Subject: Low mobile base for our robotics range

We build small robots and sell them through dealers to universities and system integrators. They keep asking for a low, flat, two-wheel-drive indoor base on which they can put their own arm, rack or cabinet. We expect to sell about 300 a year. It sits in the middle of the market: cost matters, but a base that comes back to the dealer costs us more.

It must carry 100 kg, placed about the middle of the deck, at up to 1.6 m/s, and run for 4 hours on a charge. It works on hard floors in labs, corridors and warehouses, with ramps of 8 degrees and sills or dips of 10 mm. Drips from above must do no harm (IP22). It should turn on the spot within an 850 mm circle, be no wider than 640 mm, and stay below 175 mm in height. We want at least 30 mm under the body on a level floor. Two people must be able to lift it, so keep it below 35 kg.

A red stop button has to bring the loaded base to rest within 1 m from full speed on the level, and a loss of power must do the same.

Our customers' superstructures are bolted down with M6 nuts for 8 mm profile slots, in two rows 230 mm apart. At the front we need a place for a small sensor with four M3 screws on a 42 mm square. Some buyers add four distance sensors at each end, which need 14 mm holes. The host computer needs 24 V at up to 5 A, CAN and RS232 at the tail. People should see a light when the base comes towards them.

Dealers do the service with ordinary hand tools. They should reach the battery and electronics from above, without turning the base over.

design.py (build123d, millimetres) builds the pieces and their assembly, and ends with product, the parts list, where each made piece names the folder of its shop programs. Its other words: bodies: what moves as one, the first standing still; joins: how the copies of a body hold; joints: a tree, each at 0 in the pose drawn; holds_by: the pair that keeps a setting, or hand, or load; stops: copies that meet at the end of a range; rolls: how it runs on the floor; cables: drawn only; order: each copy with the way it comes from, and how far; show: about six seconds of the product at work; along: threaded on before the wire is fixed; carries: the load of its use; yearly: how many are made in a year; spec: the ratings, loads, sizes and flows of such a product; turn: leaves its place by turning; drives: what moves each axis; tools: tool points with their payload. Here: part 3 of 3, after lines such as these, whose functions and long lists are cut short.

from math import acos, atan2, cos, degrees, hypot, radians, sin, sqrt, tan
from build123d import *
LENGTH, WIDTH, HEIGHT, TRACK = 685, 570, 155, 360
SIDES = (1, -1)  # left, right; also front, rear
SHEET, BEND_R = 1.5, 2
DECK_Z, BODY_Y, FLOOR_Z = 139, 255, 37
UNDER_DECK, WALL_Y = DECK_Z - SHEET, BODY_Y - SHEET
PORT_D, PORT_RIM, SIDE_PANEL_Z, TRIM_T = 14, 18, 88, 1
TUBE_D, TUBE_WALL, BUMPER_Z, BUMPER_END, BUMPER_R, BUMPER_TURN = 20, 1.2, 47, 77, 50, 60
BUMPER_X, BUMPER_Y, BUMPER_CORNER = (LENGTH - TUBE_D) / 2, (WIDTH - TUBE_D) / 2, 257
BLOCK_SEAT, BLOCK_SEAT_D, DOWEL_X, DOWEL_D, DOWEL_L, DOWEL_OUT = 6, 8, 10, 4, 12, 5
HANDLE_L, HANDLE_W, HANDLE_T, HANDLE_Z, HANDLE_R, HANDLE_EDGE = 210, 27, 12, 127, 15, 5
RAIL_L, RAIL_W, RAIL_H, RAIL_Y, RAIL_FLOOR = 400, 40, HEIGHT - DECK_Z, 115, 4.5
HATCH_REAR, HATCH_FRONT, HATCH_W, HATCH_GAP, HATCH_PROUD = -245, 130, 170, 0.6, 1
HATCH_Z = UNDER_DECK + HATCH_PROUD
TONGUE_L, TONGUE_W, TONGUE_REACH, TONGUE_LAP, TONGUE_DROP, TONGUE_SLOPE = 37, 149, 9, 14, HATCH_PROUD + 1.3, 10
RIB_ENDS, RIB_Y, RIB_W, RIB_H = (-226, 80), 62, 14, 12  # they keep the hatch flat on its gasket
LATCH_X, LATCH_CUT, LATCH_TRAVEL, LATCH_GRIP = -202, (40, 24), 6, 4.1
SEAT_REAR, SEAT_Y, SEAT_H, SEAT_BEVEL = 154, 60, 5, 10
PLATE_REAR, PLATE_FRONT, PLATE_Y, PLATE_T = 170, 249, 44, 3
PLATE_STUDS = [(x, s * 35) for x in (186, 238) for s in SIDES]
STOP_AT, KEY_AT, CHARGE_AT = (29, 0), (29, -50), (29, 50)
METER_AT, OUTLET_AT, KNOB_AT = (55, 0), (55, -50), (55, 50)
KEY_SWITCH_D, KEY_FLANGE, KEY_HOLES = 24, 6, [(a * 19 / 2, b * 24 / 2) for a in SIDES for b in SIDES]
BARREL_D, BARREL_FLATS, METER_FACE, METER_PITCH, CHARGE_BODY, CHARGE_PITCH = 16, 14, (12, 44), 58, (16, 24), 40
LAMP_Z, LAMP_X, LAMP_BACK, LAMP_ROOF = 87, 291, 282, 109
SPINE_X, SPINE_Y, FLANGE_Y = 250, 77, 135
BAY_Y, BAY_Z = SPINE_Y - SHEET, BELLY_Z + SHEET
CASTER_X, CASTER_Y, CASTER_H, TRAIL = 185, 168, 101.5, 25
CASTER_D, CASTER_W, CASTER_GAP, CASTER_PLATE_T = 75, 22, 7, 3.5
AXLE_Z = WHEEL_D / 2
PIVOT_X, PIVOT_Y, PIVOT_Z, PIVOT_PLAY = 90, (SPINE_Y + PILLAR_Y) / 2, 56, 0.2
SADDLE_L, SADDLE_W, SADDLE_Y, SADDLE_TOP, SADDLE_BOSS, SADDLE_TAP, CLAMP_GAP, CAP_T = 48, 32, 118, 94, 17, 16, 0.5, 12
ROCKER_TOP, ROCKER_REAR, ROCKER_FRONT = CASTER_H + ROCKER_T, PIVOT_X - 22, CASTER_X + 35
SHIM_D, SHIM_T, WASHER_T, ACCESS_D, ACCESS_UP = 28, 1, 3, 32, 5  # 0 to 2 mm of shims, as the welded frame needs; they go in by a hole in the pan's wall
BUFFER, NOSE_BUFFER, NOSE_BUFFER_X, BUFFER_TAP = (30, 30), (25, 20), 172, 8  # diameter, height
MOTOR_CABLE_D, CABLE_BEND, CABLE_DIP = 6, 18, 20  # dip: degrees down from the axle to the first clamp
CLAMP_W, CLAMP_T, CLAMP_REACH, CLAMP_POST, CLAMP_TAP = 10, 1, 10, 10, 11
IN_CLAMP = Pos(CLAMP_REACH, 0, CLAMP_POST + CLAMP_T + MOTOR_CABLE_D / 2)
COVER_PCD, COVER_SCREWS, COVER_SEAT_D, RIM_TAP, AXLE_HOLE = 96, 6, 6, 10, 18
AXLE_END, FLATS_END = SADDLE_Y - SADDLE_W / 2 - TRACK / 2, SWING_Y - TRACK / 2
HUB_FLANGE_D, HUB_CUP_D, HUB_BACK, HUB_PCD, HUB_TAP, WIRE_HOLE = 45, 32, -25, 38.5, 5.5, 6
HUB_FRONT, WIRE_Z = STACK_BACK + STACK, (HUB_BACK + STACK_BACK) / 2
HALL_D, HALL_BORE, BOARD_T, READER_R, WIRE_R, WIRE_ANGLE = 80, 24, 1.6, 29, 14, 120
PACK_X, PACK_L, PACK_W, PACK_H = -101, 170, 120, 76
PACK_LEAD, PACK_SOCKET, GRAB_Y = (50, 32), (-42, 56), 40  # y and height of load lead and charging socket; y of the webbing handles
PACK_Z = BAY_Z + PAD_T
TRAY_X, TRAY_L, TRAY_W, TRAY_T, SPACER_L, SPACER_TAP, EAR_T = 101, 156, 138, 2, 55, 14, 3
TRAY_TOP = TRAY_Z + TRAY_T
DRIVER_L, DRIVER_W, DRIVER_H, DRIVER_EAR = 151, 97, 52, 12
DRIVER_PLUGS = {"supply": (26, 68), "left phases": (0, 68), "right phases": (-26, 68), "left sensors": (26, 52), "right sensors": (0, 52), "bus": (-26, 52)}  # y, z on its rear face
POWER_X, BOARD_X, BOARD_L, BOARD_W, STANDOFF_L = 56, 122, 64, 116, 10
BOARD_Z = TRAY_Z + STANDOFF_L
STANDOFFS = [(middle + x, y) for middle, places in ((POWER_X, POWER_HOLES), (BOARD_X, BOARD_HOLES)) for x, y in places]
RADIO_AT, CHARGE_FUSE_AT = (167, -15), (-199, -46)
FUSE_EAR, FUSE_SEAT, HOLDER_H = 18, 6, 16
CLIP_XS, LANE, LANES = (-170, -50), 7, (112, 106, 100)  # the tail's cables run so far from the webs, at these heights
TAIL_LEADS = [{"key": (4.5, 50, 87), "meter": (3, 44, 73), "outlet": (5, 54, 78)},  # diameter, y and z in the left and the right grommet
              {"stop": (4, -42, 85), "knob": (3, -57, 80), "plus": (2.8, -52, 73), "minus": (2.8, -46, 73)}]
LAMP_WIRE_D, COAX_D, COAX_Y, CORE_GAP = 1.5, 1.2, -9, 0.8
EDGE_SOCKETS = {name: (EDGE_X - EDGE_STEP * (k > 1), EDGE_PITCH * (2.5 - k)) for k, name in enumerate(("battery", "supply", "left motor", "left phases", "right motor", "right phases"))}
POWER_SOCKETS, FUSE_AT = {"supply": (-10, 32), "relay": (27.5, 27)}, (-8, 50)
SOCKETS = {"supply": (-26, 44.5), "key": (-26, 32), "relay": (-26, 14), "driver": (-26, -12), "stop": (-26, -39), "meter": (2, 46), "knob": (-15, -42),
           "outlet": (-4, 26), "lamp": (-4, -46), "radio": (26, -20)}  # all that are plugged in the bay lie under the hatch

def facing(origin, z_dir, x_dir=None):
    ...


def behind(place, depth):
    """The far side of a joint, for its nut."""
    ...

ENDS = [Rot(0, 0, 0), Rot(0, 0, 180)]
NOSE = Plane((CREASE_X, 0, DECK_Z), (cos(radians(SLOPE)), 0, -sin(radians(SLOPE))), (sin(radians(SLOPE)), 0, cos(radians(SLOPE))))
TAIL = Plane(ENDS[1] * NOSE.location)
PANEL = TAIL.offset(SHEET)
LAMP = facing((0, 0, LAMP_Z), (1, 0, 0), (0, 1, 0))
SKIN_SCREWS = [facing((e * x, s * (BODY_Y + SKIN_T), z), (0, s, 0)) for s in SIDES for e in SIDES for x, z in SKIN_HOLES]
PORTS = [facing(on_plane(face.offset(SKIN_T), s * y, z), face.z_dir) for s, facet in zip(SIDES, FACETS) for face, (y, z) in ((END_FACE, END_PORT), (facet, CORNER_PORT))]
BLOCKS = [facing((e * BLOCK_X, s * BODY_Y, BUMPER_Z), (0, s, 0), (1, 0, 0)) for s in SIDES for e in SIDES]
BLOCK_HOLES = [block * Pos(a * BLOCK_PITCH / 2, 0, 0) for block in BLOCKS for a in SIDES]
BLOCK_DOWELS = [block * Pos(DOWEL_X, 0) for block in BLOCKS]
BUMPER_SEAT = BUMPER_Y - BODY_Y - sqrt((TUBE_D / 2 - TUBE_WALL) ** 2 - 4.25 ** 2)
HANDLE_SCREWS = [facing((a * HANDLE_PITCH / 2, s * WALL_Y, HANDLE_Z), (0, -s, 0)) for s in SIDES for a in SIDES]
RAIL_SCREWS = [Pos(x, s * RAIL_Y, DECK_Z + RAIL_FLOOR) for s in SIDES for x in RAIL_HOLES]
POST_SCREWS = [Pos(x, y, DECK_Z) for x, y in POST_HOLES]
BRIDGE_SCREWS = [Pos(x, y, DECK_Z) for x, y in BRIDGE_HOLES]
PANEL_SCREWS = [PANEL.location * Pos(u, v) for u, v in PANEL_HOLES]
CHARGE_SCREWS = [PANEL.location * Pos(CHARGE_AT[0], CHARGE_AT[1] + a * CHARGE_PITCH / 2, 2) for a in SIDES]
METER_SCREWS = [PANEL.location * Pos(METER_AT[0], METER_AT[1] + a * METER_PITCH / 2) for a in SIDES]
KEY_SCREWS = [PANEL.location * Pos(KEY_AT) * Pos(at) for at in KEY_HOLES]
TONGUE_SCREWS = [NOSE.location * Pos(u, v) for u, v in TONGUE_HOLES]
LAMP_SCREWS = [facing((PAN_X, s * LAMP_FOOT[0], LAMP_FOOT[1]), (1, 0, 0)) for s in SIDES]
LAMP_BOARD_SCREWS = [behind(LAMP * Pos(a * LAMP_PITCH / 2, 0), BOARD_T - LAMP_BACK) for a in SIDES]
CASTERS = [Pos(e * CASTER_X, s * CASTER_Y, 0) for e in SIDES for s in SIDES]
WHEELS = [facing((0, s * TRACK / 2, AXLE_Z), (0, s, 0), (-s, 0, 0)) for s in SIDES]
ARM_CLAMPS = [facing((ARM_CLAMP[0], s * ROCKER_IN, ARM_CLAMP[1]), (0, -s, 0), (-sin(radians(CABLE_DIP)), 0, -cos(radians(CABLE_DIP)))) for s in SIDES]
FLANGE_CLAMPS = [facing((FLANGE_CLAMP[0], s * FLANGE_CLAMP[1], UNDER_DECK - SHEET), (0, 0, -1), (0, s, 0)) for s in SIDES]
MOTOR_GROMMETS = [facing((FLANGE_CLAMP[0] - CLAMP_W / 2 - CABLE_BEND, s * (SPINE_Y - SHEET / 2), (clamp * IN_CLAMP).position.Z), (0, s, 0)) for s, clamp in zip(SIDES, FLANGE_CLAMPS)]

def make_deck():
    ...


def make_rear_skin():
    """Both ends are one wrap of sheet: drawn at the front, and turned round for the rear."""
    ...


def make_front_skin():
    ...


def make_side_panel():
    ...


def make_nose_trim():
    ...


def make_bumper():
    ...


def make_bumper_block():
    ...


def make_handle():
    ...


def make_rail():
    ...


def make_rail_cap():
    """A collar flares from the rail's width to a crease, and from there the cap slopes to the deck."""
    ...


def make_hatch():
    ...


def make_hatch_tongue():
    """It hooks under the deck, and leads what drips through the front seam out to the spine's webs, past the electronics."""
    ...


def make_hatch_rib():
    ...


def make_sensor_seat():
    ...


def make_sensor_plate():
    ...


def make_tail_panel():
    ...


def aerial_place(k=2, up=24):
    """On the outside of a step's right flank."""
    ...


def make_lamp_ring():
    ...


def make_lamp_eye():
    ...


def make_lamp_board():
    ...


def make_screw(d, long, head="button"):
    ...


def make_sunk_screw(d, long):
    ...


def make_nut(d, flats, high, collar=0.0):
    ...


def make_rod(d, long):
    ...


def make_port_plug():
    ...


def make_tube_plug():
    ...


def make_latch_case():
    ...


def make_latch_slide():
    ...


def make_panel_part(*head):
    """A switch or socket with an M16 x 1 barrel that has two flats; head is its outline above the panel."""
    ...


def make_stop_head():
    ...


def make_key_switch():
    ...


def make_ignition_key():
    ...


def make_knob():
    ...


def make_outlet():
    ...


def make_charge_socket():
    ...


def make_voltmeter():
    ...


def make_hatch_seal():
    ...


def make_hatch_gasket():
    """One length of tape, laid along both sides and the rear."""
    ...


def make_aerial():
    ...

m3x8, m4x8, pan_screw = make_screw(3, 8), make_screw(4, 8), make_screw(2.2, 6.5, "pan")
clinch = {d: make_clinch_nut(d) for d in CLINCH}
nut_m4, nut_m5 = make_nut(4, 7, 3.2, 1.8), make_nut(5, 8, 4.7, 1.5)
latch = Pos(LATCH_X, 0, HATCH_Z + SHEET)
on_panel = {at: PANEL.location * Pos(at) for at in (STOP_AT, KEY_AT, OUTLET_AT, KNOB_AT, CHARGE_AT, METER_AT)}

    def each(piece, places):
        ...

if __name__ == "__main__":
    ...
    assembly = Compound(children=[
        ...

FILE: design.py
        LAMP * Pos(0, 0, LAMP_BACK) * make_lamp_ring(),  # Lamp ring-1
        LAMP * Pos(0, 0, LAMP_BACK) * make_lamp_eye(),  # Lamp eye-1
        LAMP * Pos(0, 0, LAMP_BACK - BOARD_T) * make_lamp_board(),  # Lamp board-1
        aerial_place() * make_aerial(),  # Aerial-1
        *each(make_screw(2.9, 9.5, "pan"), LAMP_BOARD_SCREWS + LAMP_SCREWS),  # Lamp screw

        Location() * make_deck(),  # Deck-1
        *each(m4x8, POST_SCREWS + BRIDGE_SCREWS),  # Deck screw
        *each(pan_screw, TONGUE_SCREWS + METER_SCREWS),  # Tapping screw
        *each(make_handle(), [Pos(0, s * BODY_Y, HANDLE_Z) * end for s, end in zip(SIDES, ENDS)]),  # Handle
        *each(make_screw(6, 16), HANDLE_SCREWS),  # Handle screw
        *each(make_side_panel(), [facing((0, s * BODY_Y, SIDE_PANEL_Z), (0, s, 0), (-s, 0, 0)) for s in SIDES]),  # Side panel
        NOSE.location * make_nose_trim(),  # Nose trim-1
        Location() * make_sensor_seat(),  # Sensor seat-1
        Pos(0, 0, DECK_Z + SEAT_H - PLATE_T) * make_sensor_plate(),  # Sensor plate-1
        *each(make_rod(4, 10), [behind(Pos(x, y, DECK_Z + SEAT_H), PLATE_T) for x, y in PLATE_STUDS]),  # Weld stud
        *each(nut_m4, [behind(Pos(x, y, DECK_Z), SHEET) for x, y in PLATE_STUDS]),  # Seat nut
        Location() * make_front_skin(),  # Front skin-1
        ENDS[1] * make_rear_skin(),  # Rear skin-1
        *each(m4x8, SKIN_SCREWS),  # Skin screw
        *each(make_port_plug(), [end * port for end in ENDS for port in PORTS]),  # Port plug
        *each(make_bumper_block(), BLOCKS),  # Bumper block
        *each(make_rod(DOWEL_D, DOWEL_L), [place * Pos(0, 0, -DOWEL_OUT) for place in BLOCK_DOWELS]),  # Dowel
        *each(make_screw(4, 12), [block * Pos(0, 0, BLOCK_SEAT) for block in BLOCKS]),  # Block screw
        *each(make_bumper(), [end * Pos(0, 0, BUMPER_Z) for end in ENDS]),  # Bumper
        *each(make_tube_plug(), [end * facing((BUMPER_END, s * BUMPER_Y, BUMPER_Z), (-1, 0, 0)) for end in ENDS for s in SIDES]),  # Tube plug
        *each(make_screw(5, 20, "cap"), [place * Pos(0, 0, BUMPER_SEAT) for place in BLOCK_HOLES]),  # Bumper screw
        *each(make_rail(), [Pos(0, s * RAIL_Y, DECK_Z) for s in SIDES]),  # Rail
        *each(make_rail_cap(), [Pos(0, s * RAIL_Y, DECK_Z) * end * Pos(RAIL_L / 2, 0) for s in SIDES for end in ENDS]),  # Rail cap
        *each(make_sunk_screw(5, 12), RAIL_SCREWS),  # Rail screw

        PANEL.location * make_tail_panel(),  # Tail panel-1
        *each(m4x8, PANEL_SCREWS),  # Panel screw
        on_panel[STOP_AT] * make_panel_part((12.5, 0), (12.5, 3), (12, 3), (12, 8)),  # Stop switch-1
        on_panel[STOP_AT] * make_stop_head(),  # Stop head-1

        on_panel[KEY_AT] * make_key_switch(),  # Key switch-1
        *each(make_screw(2.5, 6), KEY_SCREWS),  # Key screw
        on_panel[KEY_AT] * make_ignition_key(),  # Switch key-1
        on_panel[OUTLET_AT] * make_outlet(),  # Accessory outlet-1
        on_panel[KNOB_AT] * make_knob(),  # Drive switch-1
        *each(make_nut(BARREL_D, 19, 3), [behind(on_panel[at], SHEET) for at in (STOP_AT, OUTLET_AT, KNOB_AT)]),  # Barrel nut
        on_panel[CHARGE_AT] * make_charge_socket(),  # Charging socket-1
        *each(clinch[3], [behind(place, 2 + SHEET) for place in CHARGE_SCREWS]),  # Socket nut
        on_panel[METER_AT] * make_voltmeter(),  # Voltmeter-1

        Pos(0, 0, HATCH_Z) * make_hatch(),  # Hatch-1
        Pos(HATCH_FRONT, 0, HATCH_Z) * make_hatch_tongue(),  # Hatch tongue-1
        *each(make_hatch_rib(), [Pos(sum(RIB_ENDS) / 2, s * RIB_Y, HATCH_Z) * end for s, end in zip(SIDES, ENDS)]),  # Hatch rib
        Pos(HATCH_FRONT + TONGUE_REACH / 2 - 0.5, 0, HATCH_Z - TONGUE_DROP) * make_hatch_seal(),  # Hatch seal-1
        Pos(0, 0, HATCH_Z) * make_hatch_gasket(),  # Hatch gasket-1
        latch * make_latch_case(),  # Latch case-1
        latch * make_latch_slide(),  # Latch slide-1
    ])


# ---------------------------------------------------------------- The product

UP, DOWN, FRONT, BACK = (0, 0, 1), (0, 0, -1), (1, 0, 0), (-1, 0, 0)
HANDS = ("left", "right")
CORNERS = [f"{end} {hand}" for end in ("front", "rear") for hand in HANDS]
ROCKERS = ("Left rocker-1", "Right rocker-1")


def swing_to_buffer(reach, top, d, high):
    """Degrees until a face at the height top meets the far edge of a buffer that hangs reach from the pivot."""
    edge = (reach + d / 2, UNDER_DECK - SHEET - high - PIVOT_Z)
    return round(degrees(acos((top - PIVOT_Z) / hypot(*edge)) - atan2(*edge)), 2)


NOSE_UP, WHEEL_UP = swing_to_buffer(NOSE_BUFFER_X - PIVOT_X, ROCKER_TOP, *NOSE_BUFFER), swing_to_buffer(PIVOT_X, SADDLE_TOP, *BUFFER)
TOP_SPEED = round(degrees(1600 / AXLE_Z))  # 1.6 m/s


def made(name, material, finish):
    return {name: {"folder": name.lower().replace(" ", "_"), "material": material, "finish": finish}}


def bought(name, sold_as, finish=None, material=None, grams=None, threads=None):
    words = {"finish": finish, "material": material, "grams": grams, "threads": threads}
    return {name: {"bought": sold_as, **{word: value for word, value in words.items() if value}}}


def thread(male, d, pitch, start, end, at=Location()):
    return {"male": male, "d": d, "pitch": pitch, "from": (at * Pos(0, 0, start)).position, "to": (at * Pos(0, 0, end)).position}


def copies(name, count=1, block=0, skip=0):
    return [f"{name}-{skip + block * count + k + 1}" for k in range(count)]


def joined(names, other, how):
    return [[name, other, how] for name in names]


def put(names, way=UP, travel=30):
    return {"put": [names] if isinstance(names, str) else names, "from": way, "travel": travel}


def group(name, first, *steps):
    return {"group": name, "steps": [{"put": first if isinstance(first, list) else [first]}, *steps]}


def cable(d, finish, *points, on="frame"):
    """A cable along straight runs, with its corners rounded."""
    points = [Vector(p) for p in points]
    ways = [(b - a).normalized() for a, b in zip(points, points[1:])]
    stations = [(points[0], ways[0])]
    for corner, before, after in zip(points[1:], ways, ways[1:]):
        reach = 3.5 * d * tan(radians(before.get_angle(after)) / 2)
        stations += [(corner - before * reach, before), (corner + after * reach, after)] if reach > 0.1 else [(corner, after)]
    stations.append((points[-1], ways[-1]))
    return {"d": d, "finish": finish, "through": [[on, p, way] for p, way in stations]}


def socket(name, middle=BOARD_X, sockets=SOCKETS):
    """The last two points of a cable that comes down into a socket of a board."""
    x, y = sockets[name]
    return Vector(middle + x, y, LOOP_Z), Vector(middle + x, y, BOARD_Z + BOARD_T)


def edge_socket(name, x, beside=0):
    """The last two points of a cable that turns at x into a socket on the power board's rear edge."""
    pins, y = EDGE_SOCKETS[name]
    return [Vector(at, y + beside, BOARD_Z + BOARD_T + 3) for at in (x, POWER_X + pins)]


def driver_plug(name, x, beside=0):
    """The first two points of a cable that leaves the servo driver and turns at x."""
    y, z = DRIVER_PLUGS[name]
    return [Vector(at, y + beside, z) for at in (PLUG_X, x)]


def wires(d, colours, *points):
    """Single cores side by side."""
    return [cable(d, f"{colour} PVC", *[Vector(p) + (0, (d + CORE_GAP) * (k - (len(colours) - 1) / 2), 0) for p in points]) for k, colour in enumerate(colours)]


def off_panel(at, depth, z):
    """The first two points of a cable that leaves the back of the tail panel."""
    start = PANEL.from_local_coords((*at, -depth))
    return start, start - PANEL.z_dir * ((start.Z - z) / PANEL.z_dir.Z)


def tail_cable(k, name, at, depth, lane_z, turn_x=None):
    """From the tail panel through a grommet, along the battery's side in two clips, to the controller. At turn_x it comes into line with its hole."""
    (d, y, z), lane, x = TAIL_LEADS[k][name], SIDES[k] * (BAY_Y - LANE), BOARD_X + SOCKETS[name][0]
    by = [(turn_x, y, z)] if turn_x else []
    return cable(d, "black PVC", *off_panel(at, depth, z), *by, (-SPINE_X + 18, y, z), (-SPINE_X + 50, lane, lane_z), (x - 55, lane, lane_z), (x, lane, LOOP_Z), *socket(name))


def charge_wire(name, colour, turn_x, *points):
    d, y, z = TAIL_LEADS[1][name]
    return cable(d, f"{colour} PVC", *off_panel((CHARGE_AT[0], -y), 20, z), (turn_x, y, z), *points)


def motor_sheath(k, fork):
    """Out of the axle into the arm's clamp, round the free loop into the flange's clamp, and through the grommet."""
    s, arm, inward, inside = SIDES[k], f"{HANDS[k]} rocker", (0, -SIDES[k], 0), Plane(WHEELS[k]).from_local_coords
    low, high = (ARM_CLAMPS[k] * IN_CLAMP).position, (FLANGE_CLAMPS[k] * IN_CLAMP).position
    way, up = Vector(FRONT).rotate(Axis.Y, CABLE_DIP), Vector(UP).rotate(Axis.Y, CABLE_DIP)
    start = low + way * CLAMP_W / 2
    r = (high.Z - start.Z) / (1 + up.Z)
    middle, across_loop = start + up * r, Vector(0, high.Y - low.Y, 0)
    stations = [[arm, inside((0, 0, -30)), inward], [arm, inside((0, 0, AXLE_END)), inward], [arm, low - way * CLAMP_W / 2, way], [arm, start, way],
                [arm, middle + way * r + across_loop / 2, (up + across_loop / (2.5 * r)).normalized()], ["frame", (middle.X, high.Y, high.Z), BACK],
                ["frame", high - (CLAMP_W / 2, 0, 0), BACK], ["frame", (fork.X, high.Y - s * CABLE_BEND, fork.Z), inward], ["frame", fork, inward]]
    return {"d": MOTOR_CABLE_D, "finish": "black rubber", "through": stations}


def motor_cables(k):
    s, hand, body, inside = SIDES[k], HANDS[k], f"{HANDS[k]} rocker", Plane(WHEELS[k]).from_local_coords
    phases = [cable(1.8, f"{colour} plastic", *[inside(p) for p in ((x, y, -30), (x, y, WIRE_Z + z), (x, 24.5, WIRE_Z + z))], on=body)
              for x, y, z, colour in ((-0.95, 1.7, -0.55, "yellow"), (0, 0.05, 1.1, "green"), (0.95, 1.7, -0.55, "blue"))]
    x, y = WIRE_R * cos(radians(WIRE_ANGLE)), WIRE_R * sin(radians(WIRE_ANGLE))
    signals = cable(2, "grey PVC", *[inside(p) for p in ((0, -2, -30), (0, -2, -13), (0, y, -13), (x, y, HUB_BACK))], on=body)
    fork = (MOTOR_GROMMETS[k] * Pos(0, 0, -18)).position
    return [*phases, signals, motor_sheath(k, fork),
            cable(4, "black PVC", fork, (fork.X, EDGE_SOCKETS[f"{hand} motor"][1], fork.Z), *edge_socket(f"{hand} motor", 14)),
            cable(3, "grey PVC", *driver_plug(f"{hand} sensors", fork.X), (fork.X, s * 30, fork.Z - 20), fork),
            cable(4, "black PVC", *driver_plug(f"{hand} phases", 3), *edge_socket(f"{hand} phases", 3))]


def motor_steps(k):
    n, hand, out, inward = k + 1, HANDS[k], (0, SIDES[k], 0), (0, -SIDES[k], 0)
    inner, outer = 2 * k + 1, 2 * k + 2
    return [
        group(f"{hand} inner cover", f"Inner cover-{n}", put([f"Inner ring-{inner}", f"Outer ring-{inner}"], out), put(f"Code disc-{n}", out), put(f"Cover seal-{inner}", out)),
        group(f"{hand} outer cover", f"Outer cover-{n}", put([f"Inner ring-{outer}", f"Outer ring-{outer}"], inward), put(f"Cover seal-{outer}", inward)),
        group(f"{hand} rotor", f"Rim-{n}", {"put": [f"Tyre-{n}"], "in_place": "poured"}, put(f"Magnet ring-{n}", inward, 70),
              put(f"@{hand} inner cover", inward), put(copies("Cover screw", COVER_SCREWS, inner - 1), inward)),
        group(f"{hand} board", f"Hall board-{n}", put(f"Encoder reader-{n}", inward)),
        # The rotor's bearing is on the axle's long end, and guides it, before the magnets reach the stator.
        group(f"{hand} motor", f"Axle-{n}", put(f"Hub key-{n}"), put(f"Stator hub-{n}", out, 80), put(f"Wire sleeve-{n}"), put(f"Stator pin-{n}", (-SIDES[k], 0, 0)),
              put([f"Stator-{n}", f"Winding-{n}"], out, 80), put(f"@{hand} board", inward, 70), put(copies("Hall screw", 3, k), inward), put(f"Cable sleeve-{n}", inward),
              put(f"@{hand} rotor", inward, 125), put(f"@{hand} outer cover", out), put(copies("Cover screw", COVER_SCREWS, outer - 1), out)),
    ]


def rocker_steps(k):
    """The swing arm is built on the bench with its motor, and goes in from below with 3 mm to spare in width; its pin follows from outside."""
    n, hand, out, inward, bushes = k + 1, HANDS[k], (0, SIDES[k], 0), (0, -SIDES[k], 0), copies("Bush", 2, k)
    return [
        *motor_steps(k),
        group(f"{hand} suspension", ROCKERS[k], put(copies("Caster nut", 4, k)), put(f"Axle saddle-{n}", DOWN, 70), put(copies("Arm screw", 2, k), inward), put(f"Swing tube-{n}", out, 140),
              put(bushes[0], inward), put(bushes[1], out), put(f"@{hand} motor", DOWN, 130), put(f"Axle cap-{n}", DOWN), put(copies("Clamp screw", 4, k), DOWN, 40),
              put(f"Clamp post-{n}", inward), put(f"Cable clamp-{n}", inward), put(f"Cable screw-{n}", inward)),
        put([f"Buffer-{n}", f"Nose buffer-{n}", f"Clamp post-{n + 2}"], DOWN, 20), put(f"Cable clamp-{n + 2}", DOWN, 20), put(f"Cable nut-{n}", DOWN, 20),
        put(f"@{hand} suspension", DOWN, 130), put(f"Pivot pin-{n}", out, 180),
        *[{"put": [f"Pivot {ring}-{n}"], "path": [Vector(out) * 8, (0, 0, ACCESS_UP), Vector(out) * 40]} for ring in ("shim", "washer")], put(f"Pivot screw-{n}", out, 200),
    ]


def side_copies(k, counts):
    return [copy for name, count in counts.items() for copy in copies(name, count, k)]


def rocker_body(k):
    counts = {"Caster plate": 1, "Caster screw": 4, "Caster nut": 4, "Axle saddle": 1, "Arm screw": 2, "Swing tube": 1, "Bush": 2, "Axle cap": 1, "Clamp screw": 4,
              "Clamp post": 1, "Cable clamp": 1, "Cable screw": 1, "Axle": 1, "Hub key": 1, "Stator hub": 1, "Stator pin": 1,
              "Wire sleeve": 1, "Cable sleeve": 1, "Stator": 1, "Winding": 1, "Hall board": 1, "Hall screw": 3, "Encoder reader": 1, "Inner ring": 2}
    return [ROCKERS[k], *side_copies(k, counts)]


def wheel_body(k):
    return side_copies(k, {"Rim": 1, "Tyre": 1, "Magnet ring": 1, "Inner cover": 1, "Outer cover": 1, "Outer ring": 2, "Code disc": 1, "Cover seal": 2, "Cover screw": 2 * COVER_SCREWS})


def side_joins(k):
    n = k + 1
    return [
        [f"Caster seat-{n}", "Spine-1", "weld"], [f"Caster seat-{n}", "Floor pan-1", "weld"], [f"Pivot pillar-{n}", "Floor pan-1", "weld"], [f"Pivot boss-{n}", "Spine-1", "weld"],
        *joined(["Spine-1", f"Pivot pillar-{n}"], f"Cross beam-{n}", "weld"), [f"Hatch rib-{n}", "Hatch-1", "weld"],
        *joined(copies("Caster nut", 4, k), ROCKERS[k], "press"), *joined(copies("Caster nut", 4, k + 2), f"Caster seat-{n}", "press"),
        *joined(copies("Bush", 2, k), f"Swing tube-{n}", "press"), [f"Swing tube-{n}", f"Axle saddle-{n}", "press"], [f"Axle-{n}", f"Axle cap-{n}", "clamp"],
        *joined([f"Stator hub-{n}", f"Cable sleeve-{n}"], f"Axle-{n}", "press"), *joined([f"Stator-{n}", f"Stator pin-{n}", f"Wire sleeve-{n}"], f"Stator hub-{n}", "press"),
        [f"Outer ring-{2 * k + 1}", f"Inner cover-{n}", "press"], [f"Outer ring-{2 * k + 2}", f"Outer cover-{n}", "press"],
        [f"Tyre-{n}", f"Rim-{n}", "overmould"], [f"Magnet ring-{n}", f"Rim-{n}", "glue"], [f"Code disc-{n}", f"Inner cover-{n}", "glue"], [f"Encoder reader-{n}", f"Hall board-{n}", "solder"],
        *joined(copies("Rail cap", 2, k), f"Rail-{n}", "press"), *joined(copies("Tube plug", 2, k), f"Bumper-{n}", "press"),
        *[[dowel, block, "press"] for dowel, block in zip(copies("Dowel", 2, k), copies("Bumper block", 2, k))],
        [f"Side panel-{n}", "Deck-1", "glue"], [f"Pad-{n}", "Spine-1", "glue"], *joined(side_copies(k, {"Side pad": 2, "Cable clip": 2}), "Spine-1", "glue"),
    ]


STEEL, MILD, ALLOY = "steel DC01", "mild steel S235", "aluminium 6061-T6"
DARK, BLACK, PALE = "#56575b paint", "#1c1c1e paint", "#e4e2d8 paint"
MOTOR = "frameless outrunner servo motor 24 V 150 W, 6 N m, 27 slots, 30 poles"
CASTER = "twin-wheel swivel castor 75 mm, 80 kg, ball race"
STOP = "emergency stop button 16 mm, two normally closed contacts, 30 V 3 A"
KEY_SWITCH = "key switch 24 mm with flange, 30 V 10 A"
LATCH = "flush slide latch 45 x 28, spring return"
GROMMET = "slit membrane grommet for a 34 mm hole, pierced for its cables"
BARREL = [thread(True, BARREL_D, 1, 0, -12)]
BUFFER_THREAD = [thread(False, 6, 1, 0, BUFFER_TAP)]
PLUG_X, LOOP_Z = TRAY_X - (DRIVER_L - DRIVER_EAR) / 2, 131
LEAD, CHARGE_PLUG = Vector(PACK_X + PACK_L / 2, PACK_LEAD[0], PACK_Z + PACK_LEAD[1]), Vector(PACK_X - PACK_L / 2 - 8, PACK_SOCKET[0], PACK_Z + PACK_SOCKET[1])
LEFT, RIGHT, TAIL_OUT, TAIL_IN = (0, 1, 0), (0, -1, 0), TAIL.z_dir, -TAIL.z_dir

product = {
    "name": "Two-wheel indoor robot base",
    "yearly": 300,
    "pieces": {
        **made("Floor pan", MILD, BLACK), **made("Spine", MILD, BLACK), **made("Front bulkhead", STEEL, BLACK), **made("Rear bulkhead", STEEL, BLACK),
        **made("Caster seat", MILD, BLACK), **made("Pivot pillar", MILD, BLACK), **made("Cross beam", MILD, BLACK),
        **made("Left rocker", MILD, BLACK), **made("Right rocker", MILD, BLACK), **made("Pivot boss", MILD, BLACK), **made("Hatch rib", "aluminium 5052-H32", PALE),
        **made("Pivot pin", "steel C45", "blackened steel"), **made("Axle saddle", ALLOY, "aluminium"), **made("Axle cap", ALLOY, "aluminium"),
        **made("Swing tube", ALLOY, "aluminium"), **made("Power board", "FR4", "green plastic"),
        **made("Axle", "steel C45", "blackened steel"), **made("Stator hub", ALLOY, "aluminium"), **made("Rim", ALLOY, "aluminium"),
        **made("Inner cover", ALLOY, BLACK), **made("Outer cover", ALLOY, BLACK), **made("Tyre", "rubber NR", "black rubber"),
        **made("Hall board", "FR4", "green plastic"), **made("Controller board", "FR4", "green plastic"), **made("Lamp board", "FR4", "white plastic"),
        **made("Tray", "aluminium 5052-H32", "aluminium"), **made("Battery strap", STEEL, "zinc steel"), **made("Pad", "foam", "black foam"), **made("Side pad", "foam", "black foam"),
        **made("Lamp funnel", "ABS", "#6a6c74 plastic"), **made("Lamp ring", "acrylic", "#f4f6ff plastic"), **made("Lamp eye", "acetal (POM)", "black plastic"),
        **made("Deck", MILD, DARK), **made("Front skin", STEEL, PALE), **made("Rear skin", STEEL, PALE), **made("Side panel", "acrylic", "#18181c plastic"),
        **made("Nose trim", "acrylic", "#d8262c plastic"), **made("Handle", ALLOY, BLACK), **made("Sensor seat", "ABS", "#48484a plastic"),
        **made("Sensor plate", STEEL, DARK), **made("Bumper", MILD, "#2c2d30 paint"), **made("Bumper block", ALLOY, BLACK),
        **made("Rail", "aluminium 6063-T6", "aluminium"), **made("Rail cap", "ABS", "black plastic"), **made("Tail panel", STEEL, PALE),
        **made("Hatch", "aluminium 5052-H32", PALE), **made("Hatch tongue", "aluminium 5052-H32", PALE), **made("Nose pan", MILD, BLACK),

        **bought("Stator", MOTOR, "steel", "electrical steel M270-35A", 690), **bought("Winding", MOTOR, "copper", "copper", 300), **bought("Magnet ring", MOTOR, "steel", "steel", 390),
        **bought("Encoder reader", "reflective optical encoder reader 5 V, A and B", "black plastic", "plastic", 1), **bought("Code disc", "reflective code disc, 1024 lines", "chrome", "stainless steel 304", 9),
        **bought("Inner ring", "BEARING 6003"), **bought("Outer ring", "BEARING 6003"), **bought("Cover seal", "ORING 87x1.5"), **bought("Hub key", "parallel key DIN 6885 A 6x6x14", "steel", "steel C45", 4),
        **bought("Caster plate", CASTER, "blackened steel", "steel", 170), **bought("Caster fork", CASTER, "blackened steel", "steel", 220), **bought("Caster wheel", CASTER, "black rubber", "PA6", 75),
        **bought("Bush", "flanged bronze bush 16x18x12", "bronze", "phosphor bronze", 8), **bought("Pivot screw", "ISO4762 M8x160"), **bought("Arm screw", "ISO4762 M8x16"), **bought("Stator pin", "ISO2338 3x6"),
        **bought("Pivot shim", "shim ring DIN 988 20x28x1", "steel", "steel", 2.4), **bought("Pivot washer", "washer ISO 7094 9x28x3", "zinc steel", "steel", 13),
        **bought("Buffer", "rubber buffer 30 x 30, 55 Shore A, tapped M6", "black rubber", "rubber", 32, BUFFER_THREAD), **bought("Buffer stud", "STUD M6x8"),
        **bought("Nose buffer", "rubber buffer 25 x 20, 55 Shore A, tapped M6", "black rubber", "rubber", 18, BUFFER_THREAD),
        **bought("Cable clamp", "latching cable clamp for 6 mm, with an eye for M4", "black plastic", "PA6", 1), **bought("Clamp post", "plain spacer 4.3 x 8 x 10", "nickel", "brass", 3),
        **bought("Cable screw", "ISO7380 M4x25"), **bought("Cable stud", "STUD M4x20"), **bought("Cable nut", "ISO10511 M4"),
        **bought("Battery", "lithium battery 24 V 15 Ah with protection board, thermistor, lifting handles, XT60 load lead and XT30 charging socket", "#1e4fa0 plastic", "plastic", 3000),
        **bought("Servo driver", "two-channel brushless servo driver 24 V, 2 x 10 A, 20 A peak, RS485, motor thermistor inputs, 151 x 97 x 52", BLACK, "aluminium", 600),
        **bought("Fuse holder", "blade fuse holder 32 V 40 A", "black plastic", "PA6", 18),
        **bought("Charge fuse", "blade fuse 32 V 15 A", "blue plastic", "PA6", 2), **bought("Cable clip", "self-adhesive cable clip", "white plastic", "PA6", 1.5),
        **bought("Receiver", "radio receiver 2.4 GHz 5 V", "black plastic", "ABS", 12),
        **bought("Aerial", "self-adhesive flexible antenna 2.4 GHz with coaxial lead", "black plastic", "copper", 0.4),
        **bought("Stop switch", STOP, "black plastic", "PA6", 14, BARREL), **bought("Stop head", STOP, "red plastic", "PC", 5),
        **bought("Key switch", KEY_SWITCH, "blackened steel", "zinc", 45, [thread(False, 2.5, 0.45, -SHEET, -SHEET - KEY_FLANGE, Pos(at)) for at in KEY_HOLES]),
        **bought("Switch key", KEY_SWITCH, "black plastic", "PA6", 5), **bought("Key screw", "ISO7380 M2.5x6"),
        **bought("Drive switch", "rotary switch 16 mm, 30 V 3 A", "black plastic", "PA6", 14, BARREL),
        **bought("Accessory outlet", "seven-pin round socket with cap, 24 V 5 A, CAN and RS232", "black plastic", "PA6", 14, BARREL),
        **bought("Charging socket", "two-pin charging socket with flap, 30 V 10 A", "black plastic", "PA6", 16), **bought("Voltmeter", "panel voltmeter 24 V 0.3 W", "#58c040 plastic", "ABS", 12),
        **bought("Barrel nut", "panel nut M16x1", "nickel", "brass", 2, [thread(False, BARREL_D, 1, 0, 3)]),
        **bought("Latch case", LATCH, "black plastic", "PA6", 9), **bought("Latch slide", LATCH, "black plastic", "PA6", 6),
        **bought("Port plug", "snap-in hole plug 14 mm", "black plastic", "PA6", 1), **bought("Tube plug", "ribbed tube plug 20 x 1.2", "black plastic", "LDPE", 2),
        **bought("Wire sleeve", "silicone sleeve 4.4 x 6 x 7", "white plastic", "silicone", 0.2), **bought("Grommet", "slit membrane grommet for a 16 mm hole", "black rubber", "rubber EPDM", 1),
        **bought("Left tail grommet", GROMMET, "black rubber", "rubber EPDM", 4), **bought("Right tail grommet", GROMMET, "black rubber", "rubber EPDM", 4), **bought("Lamp grommet", GROMMET, "black rubber", "rubber EPDM", 4),
        **bought("Hatch gasket", "self-adhesive soft foam tape 5 x 1.5", "black foam", "foam", 1),
        **bought("Cable sleeve", "silicone sleeve 6 x 8 x 15", "black rubber", "silicone", 0.4), **bought("Hatch seal", "self-adhesive foam strip 6 x 2", "black foam", "foam", 0.4),
        **bought("Weld stud", "weld stud ISO 13918 PT M4x10", "steel", MILD, 1, [thread(True, 4, 0.7, 1, 10)]),
        **bought("Spacer", "hexagon spacer M4 x 55, tapped at both ends", "nickel", "brass", 16, [thread(False, 4, 0.7, 0, SPACER_TAP), thread(False, 4, 0.7, SPACER_L, SPACER_L - SPACER_TAP)]),
        **bought("Wall nut", "CLINCH M4"), **bought("Deck nut", "CLINCH M4"), **bought("Bumper nut", "CLINCH M5"), **bought("Rail nut", "CLINCH M5"),
        **bought("Caster nut", "CLINCH M6"), **bought("Driver nut", "CLINCH M4"), **bought("Socket nut", "CLINCH M3"), **bought("Standoff", "STANDOFF M3x10"), **bought("Dowel", "ISO2338 4x12"),
        **bought("Strap stud", "STUD M5x12"), **bought("Floor stud", "STUD M4x12"), **bought("Small stud", "STUD M3x10"),
        **bought("Strap nut", "ISO7040 M5"), **bought("Seat nut", "ISO10511 M4"), **bought("Lock nut", "ISO10511 M3"),
        **bought("Block screw", "ISO7380 M4x12"), **bought("Handle screw", "ISO7380 M6x16"), **bought("Clamp screw", "ISO4762 M6x25"), **bought("Caster screw", "ISO4762 M6x12"),
        **bought("Hall screw", "ISO7380 M2.5x6"), **bought("Cover screw", "ISO4762 M3x10"), **bought("Small screw", "ISO7380 M3x8"), **bought("Tray screw", "ISO7380 M4x8"), **bought("Driver screw", "ISO7380 M4x8"),
        **bought("Deck screw", "ISO7380 M4x8", "blackened steel"), **bought("Skin screw", "ISO7380 M4x8", "stainless steel"), **bought("Panel screw", "ISO7380 M4x8", "stainless steel"),
        **bought("Bumper screw", "ISO4762 M5x20", "blackened steel"), **bought("Rail screw", "ISO10642 M5x12", "blackened steel"),
        **bought("Lamp screw", "TAPPING 2.9x9.5"), **bought("Tapping screw", "TAPPING 2.2x6.5", "blackened steel"),
    },
    "bodies": {
        "frame": ["Floor pan-1"],
        **{f"{hand} rocker": rocker_body(k) for k, hand in enumerate(HANDS)},
        **{f"{hand} wheel": wheel_body(k) for k, hand in enumerate(HANDS)},
        **{f"{corner} fork": copies("Caster fork", 1, k) for k, corner in enumerate(CORNERS)},
        **{f"{corner} caster wheels": copies("Caster wheel", 2, k) for k, corner in enumerate(CORNERS)},
        "latch": ["Latch slide-1"],
    },
    # The chassis is MIG welded, in stitches on the thin sheet; the sensor plate's studs are stud welded, and the hatch's tongue and ribs are spot welded.
    # Glue is retaining compound on the magnet rings, and self-adhesive tape elsewhere. The bearings' outer rings are pressed in with retaining compound too.
    # The screws of motors, saddles, pivots, casters and bumpers are set with threadlocker; clamp screws take 5 N m, arm and pivot screws 15 N m.
    "joins": [
        ["Spine-1", "Floor pan-1", "weld"], *joined(["Nose pan-1", "Front bulkhead-1", "Rear bulkhead-1", "Cross beam-3"], "Spine-1", "weld"), ["Nose pan-1", "Front bulkhead-1", "weld"],
        ["Hatch tongue-1", "Hatch-1", "weld"], *joined(copies("Weld stud", 4), "Sensor plate-1", "weld"), *side_joins(0), *side_joins(1),
        *joined(copies("Wall nut", 16) + copies("Deck nut", 4) + copies("Bumper nut", 8), "Floor pan-1", "press"),
        *joined(copies("Rail nut", 4) + copies("Strap stud", 2) + copies("Floor stud", 4) + copies("Small stud", 2) + copies("Buffer stud", 4) + copies("Cable stud", 2), "Spine-1", "press"),
        *joined(copies("Deck nut", 4, 1), "Front bulkhead-1", "press"), *joined(copies("Deck nut", 4, 2), "Deck-1", "press"),
        *joined(copies("Standoff", len(STANDOFFS)) + copies("Driver nut", 4), "Tray-1", "press"), *joined(copies("Socket nut", 2), "Tail panel-1", "press"),
        *joined(copies("Port plug", 4), "Front skin-1", "snap"), *joined(copies("Port plug", 4, 1), "Rear skin-1", "snap"), ["Latch case-1", "Hatch-1", "snap"],
        ["Charge fuse-1", "Fuse holder-1", "press"], ["Hatch seal-1", "Hatch tongue-1", "glue"], ["Hatch gasket-1", "Hatch-1", "glue"],
        ["Receiver-1", "Tray-1", "glue"], ["Aerial-1", "Lamp funnel-1", "glue"], ["Nose trim-1", "Deck-1", "glue"], ["Pad-3", "Battery strap-1", "glue"], ["Hatch gasket-1", "Spine-1", "rests"],
    ],
    # The floor swings each rocker: its wheel rises over a sill and follows a dip, and its caster does the opposite.
    "joints": [
        *[{"name": f"{hand} rocker", "type": "hinge", "on": "frame", "moves": f"{hand} rocker", "at": (PIVOT_X, s * PIVOT_Y, PIVOT_Z), "axis": LEFT, "range": [-NOSE_UP, WHEEL_UP], "holds_by": "load"}
          for hand, s in zip(HANDS, SIDES)],
        *[{"name": f"{hand} wheel", "type": "hinge", "on": f"{hand} rocker", "moves": f"{hand} wheel", "at": wheel.position, "axis": LEFT} for hand, wheel in zip(HANDS, WHEELS)],
        *[{"name": f"{corner} swivel", "type": "hinge", "on": on, "moves": f"{corner} fork", "at": caster.position + (0, 0, CASTER_H - 10), "axis": UP}
          for corner, on, caster in zip(CORNERS, ("left rocker", "right rocker", "frame", "frame"), CASTERS)],
        *[{"name": f"{corner} axle", "type": "hinge", "on": f"{corner} fork", "moves": f"{corner} caster wheels", "at": caster.position + (-TRAIL, 0, CASTER_D / 2), "axis": LEFT}
          for corner, caster in zip(CORNERS, CASTERS)],
        {"name": "latch", "type": "slide", "on": "frame", "moves": "latch", "at": (LATCH_X, 0, DECK_Z - 6), "axis": FRONT, "range": [0, LATCH_TRAVEL], "holds_by": "hand"},  # a finger opens it, its own spring shuts it
    ],
    "stops": [
        *[{"joint": f"{hand} rocker", "at": -NOSE_UP, "between": [ROCKERS[k], f"Nose buffer-{k + 1}"]} for k, hand in enumerate(HANDS)],
        *[{"joint": f"{hand} rocker", "at": WHEEL_UP, "between": [f"Axle saddle-{k + 1}", f"Buffer-{k + 1}"]} for k, hand in enumerate(HANDS)],
        *[{"joint": "latch", "at": at, "between": ["Latch slide-1", "Latch case-1"]} for at in (0, LATCH_TRAVEL)],
    ],
    "drives": [{"joint": f"{hand} wheel", "by": [f"Stator-{k + 1}", f"Magnet ring-{k + 1}"], "rated": 6, "peak": 15, "speed": TOP_SPEED, "brake": False} for k, hand in enumerate(HANDS)],
    "tools": [{"on": "Rail-1", "at": (0, 0, HEIGHT), "payload_kg": 100}],  # both rails share it
    "carries": [{"on": ["Rail-1", "Rail-2"], "newtons": 981}],
    "rolls": {"along": FRONT, "wheels": [[f"{hand} wheel", f"Tyre-{k + 1}"] for k, hand in enumerate(HANDS)] + [[f"{corner} axle", *copies("Caster wheel", 2, k)] for k, corner in enumerate(CORNERS)]},
    # Supply rails
    #   Battery 24 V (29.4 V full): 4 mm2 to the power board and its 30 A fuse. Behind that: the main relay to the servo driver (15 A rated, 30 A for seconds),
    #     with the precharge relay and its resistor beside it, and a 7.5 A fuse and 1 mm2 to the controller.
    #   Switched 24 V, through the key switch: behind a 5 A fuse the accessory outlet; behind a 1 A fuse the converter, voltmeter (10 mA), lamp (70 mA) and stop chain (210 mA).
    #   5 V 0.5 A from the controller's converter: receiver, buzzer and CAN. 3.3 V 0.1 A from its regulator: processor, RS485 and RS232.
    #   5 V 0.1 A from the servo driver: Hall sensors and encoder readers.
    # Each motor (7.5 A rated, 19 A peak; 33 W of copper loss at 6 N m): a 6 mm cable of three 1 mm2 phases, which reach the servo driver through the power board's
    #   brake relays (40 A, rest contacts 30 A), and eight signal cores (5 V, 0 V, three Halls, A, B, thermistor), which go straight to the driver.
    # Stop: the drive switch feeds both contacts of the stop button. One holds the main and precharge relays, the other the brake relays, and the controller reads both and the driver's bus.
    #   There is no holding brake: on 8 degrees it then creeps at about 0.25 m/s.
    # Servo driver: commanded over an RS485 cable of its own. The outlet's CAN and RS232 end at the controller.
    # Key switch and outlet have power cores of 0.75 mm2; lamp, relay coils and stop chain have 0.35 mm2.
    # Charging socket (10 A): 1.5 mm2 through a 15 A fuse to the battery's charging port. Receiver: a coaxial lead runs out of the steel bay to its aerial on the plastic lamp funnel.
    # The leads between driver, boards and receiver are plugged on the bench; of those plugged into the boards in the bay, no two have the same plug.
    "cables": [
        *motor_cables(0), *motor_cables(1),
        *[cable(4, f"{colour} PVC", LEAD + (0, s * 2.5, 0), LEAD + (14, s * 2.5, 0), *edge_socket("battery", LEAD.X + 14, s * 3.6)) for colour, s in zip(("red", "black"), SIDES)],
        *[cable(4, f"{colour} PVC", *driver_plug("supply", 3, s * 3.6), *edge_socket("supply", 3, s * 3.6)) for colour, s in zip(("black", "red"), SIDES)],
        *wires(2.2, ("red", "black"), *socket("supply", POWER_X, POWER_SOCKETS)[::-1], *socket("supply")),
        *wires(1.5, ("brown", "orange", "white", "blue", "yellow", "green"), *socket("relay", POWER_X, POWER_SOCKETS)[::-1], *socket("relay")),
        *wires(1.3, ("white", "black", "red"), (*RADIO_AT, TRAY_TOP + 13), (*RADIO_AT, LOOP_Z), *socket("radio")),
        cable(COAX_D, "grey PVC", (RADIO_AT[0] + 12, RADIO_AT[1], 100), (200, RADIO_AT[1], 100), (235, COAX_Y, LAMP_Z), (260, COAX_Y, LAMP_Z), (270, -52, 80), (292, -52, 70), (aerial_place() * Pos(0, 0, 0.4)).position),
        cable(3, "grey PVC", *driver_plug("bus", 12), (12, -54, 52), (12, -54, LOOP_Z), *socket("driver")),
        *wires(LAMP_WIRE_D, ("red", "black"), (LAMP_BACK - BOARD_T, 0, LAMP_Z), (228, 0, LAMP_Z), (200, 0, LOOP_Z), (BOARD_X, 0, LOOP_Z), *socket("lamp")),
        tail_cable(0, "key", KEY_AT, 26, LANES[0]), tail_cable(0, "meter", METER_AT, 11.5, LANES[1], -268), tail_cable(0, "outlet", OUTLET_AT, 26, LANES[2], -268),
        tail_cable(1, "stop", STOP_AT, 26, LANES[0], -263), tail_cable(1, "knob", KNOB_AT, 26, LANES[1], -275),
        charge_wire("plus", "red", -206, (-206, -52, BAY_Z + HOLDER_H)),
        cable(2.8, "red PVC", (-206, -40, BAY_Z + HOLDER_H), (-206, -40, CHARGE_PLUG.Z), CHARGE_PLUG + (0, 2, 0)),
        charge_wire("minus", "black", -226, (-210, -45, CHARGE_PLUG.Z), CHARGE_PLUG - (0, 3, 0)),
    ],
    "order": [
        {"put": ["Floor pan-1"]},
        *[put(copies("Wall nut", 6, k) + copies("Wall nut", 2, k, 12) + copies("Bumper nut", 4, k), (0, -s, 0), 10) for k, s in enumerate(SIDES)],
        put(copies("Deck nut", 4), DOWN, 5),
        *[step for k, hand in enumerate(HANDS) for step in (group(f"{hand} seat", f"Caster seat-{k + 1}", put(copies("Caster nut", 4, k + 2))), put(f"@{hand} seat", (0, -SIDES[k], 0)))],
        group("bridge", "Front bulkhead-1", put(copies("Deck nut", 4, 1), DOWN, 10)),
        group("spine", "Spine-1", put(copies("Rail nut", 4), DOWN, 10), put(copies("Strap stud", 2) + copies("Floor stud", 4) + copies("Small stud", 2), DOWN), put(copies("Buffer stud", 4) + copies("Cable stud", 2)),
              put("Pivot boss-1", RIGHT), put("Pivot boss-2", LEFT), put("Cross beam-1", LEFT, 70), put("Cross beam-2", RIGHT, 70), put("Pivot pillar-1", LEFT), put("Pivot pillar-2", RIGHT),
              put("Cross beam-3", BACK, 40), put("Rear bulkhead-1", BACK), put("@bridge", FRONT, 100)),
        put("@spine", UP, 120), put("Nose pan-1", DOWN),
        put("Grommet-1", RIGHT), put("Grommet-2", LEFT), put(["Left tail grommet-1", "Right tail grommet-1"], BACK), put("Lamp grommet-1", FRONT),
        *rocker_steps(0), *rocker_steps(1),
        *[step for k in range(4) for step in (put(copies("Caster plate", 1, k) + copies("Caster fork", 1, k) + copies("Caster wheel", 2, k), DOWN, 110), put(copies("Caster screw", 4, k), DOWN, 110))],
        put(copies("Spacer", 4), UP, 110), put("Fuse holder-1", UP, 110), put(copies("Lock nut", 2) + ["Charge fuse-1"], UP, 110), put(copies("Pad", 2), UP, 110),
        *[put(side_copies(k, {"Side pad": 2, "Cable clip": 2}), (0, -s, 0)) for k, s in enumerate(SIDES)],
        group("sensor plate", "Sensor plate-1", put(copies("Weld stud", 4), DOWN)),
        group("deck", "Deck-1", put(copies("Deck nut", 4, 2), TAIL_IN, 10),
              *[step for k, s in enumerate(SIDES) for step in (put([f"Handle-{k + 1}", f"Side panel-{k + 1}"], (0, s, 0)), put(copies("Handle screw", 2, k), (0, -s, 0)))],
              put("Nose trim-1", NOSE.z_dir), put("Sensor seat-1"), put("@sensor plate"), put(copies("Seat nut", 4), DOWN)),
        put("@deck", UP, 120), put(copies("Deck screw", 8)),
        group("lamp", "Lamp funnel-1", put("Aerial-1", RIGHT), put("Lamp ring-1", BACK), put("Lamp eye-1", BACK), put("Lamp board-1", BACK), put(copies("Lamp screw", 2), BACK)),
        {"put": ["@lamp"], "path": [(-14, 0, 0), (0, 320, 0)]}, put(copies("Lamp screw", 2, 1), FRONT), put(copies("Tapping screw", 2), NOSE.z_dir),
        put("Front skin-1", FRONT, 240), put("Rear skin-1", BACK, 240), put(copies("Skin screw", 6), LEFT), put(copies("Skin screw", 6, 1), RIGHT),
        *[put(f"Port plug-{k + 1}", Plane(place).z_dir) for k, place in enumerate(end * port for end in ENDS for port in PORTS)],
        *[step for n, way in enumerate((LEFT, LEFT, RIGHT, RIGHT), 1) for step in (group(f"block {n}", f"Bumper block-{n}", put(f"Dowel-{n}", way)), put(f"@block {n}", way), put(f"Block screw-{n}", way))],
        group("front bumper", "Bumper-1", put(copies("Tube plug", 2), BACK)), put("@front bumper", FRONT, 270),
        group("rear bumper", "Bumper-2", put(copies("Tube plug", 2, 1), FRONT)), put("@rear bumper", BACK, 270),
        put(copies("Bumper screw", 4), LEFT, 50), put(copies("Bumper screw", 4, 1), RIGHT, 50),
        *[step for k, hand in enumerate(HANDS) for step in (group(f"{hand} rail", f"Rail-{k + 1}", put(f"Rail cap-{2 * k + 1}", FRONT), put(f"Rail cap-{2 * k + 2}", BACK)), put(f"@{hand} rail"))],
        put(copies("Rail screw", 4)),
        group("tail panel", "Tail panel-1", put(copies("Socket nut", 2), TAIL_IN), put(["Stop switch-1", "Stop head-1"], TAIL_OUT, 40), put(["Key switch-1", "Switch key-1"], TAIL_IN, 40),
              put(["Accessory outlet-1", "Drive switch-1", "Charging socket-1"], TAIL_OUT, 40), put(copies("Barrel nut", 3), TAIL_IN), put("Voltmeter-1", TAIL_IN),
              put(copies("Small screw", 2) + copies("Tapping screw", 2, 1) + copies("Key screw", 4), TAIL_OUT)),
        put("@tail panel", TAIL_OUT, 50), put(copies("Panel screw", 4), TAIL_OUT),
        group("tray", "Tray-1", put(copies("Standoff", len(STANDOFFS)), DOWN), put(copies("Driver nut", 4)), put(["Power board-1", "Controller board-1", "Receiver-1"]),
              put(copies("Small screw", len(STANDOFFS), skip=2)), put("Servo driver-1", DOWN), put(copies("Driver screw", 4), DOWN, 60)),
        {"put": ["@tray"], "path": [(0, 0, 10), (-50, 0, 0), (0, 0, 110)]}, put(copies("Tray screw", 4), UP, 60),
        put("Battery-1", UP, 120), group("strap", "Battery strap-1", put("Pad-3", DOWN)), put("@strap", UP, 120), put(copies("Strap nut", 2), UP, 120),
        group("hatch", "Hatch-1", put(["Hatch tongue-1", *copies("Hatch rib", 2)], DOWN), put("Hatch seal-1"), put("Hatch gasket-1", DOWN)),
        {"put": ["@hatch"], "turn": {"at": (HATCH_FRONT, 0, UNDER_DECK), "axis": LEFT, "angle": 4}, "path": [(-12, 0, 0.9), (0, 0, 30)]},
        {"put": ["Latch case-1", "Latch slide-1"], "turn": {"at": (LATCH_X - 22.5, 0, HATCH_Z + SHEET), "axis": LEFT, "angle": -24}, "path": [(20 * cos(radians(24)), 0, 20 * sin(radians(24))), (0, 0, 25)]},
    ],
    "show": [
        {"light": True, "seconds": 0.5},
        {"move": {"roll": 500}, "seconds": 2},
        {"move": {f"{corner} swivel": 180 for corner in CORNERS}, "seconds": 1},
        {"move": {"roll": 0}, "seconds": 2},
        {"move": {"left wheel": -180, "right wheel": 180}, "seconds": 1},
    ],
    "spec": {"size": [LENGTH, WIDTH, HEIGHT], "grams": 30400, "volts": 24, "watts": 300, "ip": 22, "run_hours": 4},
}
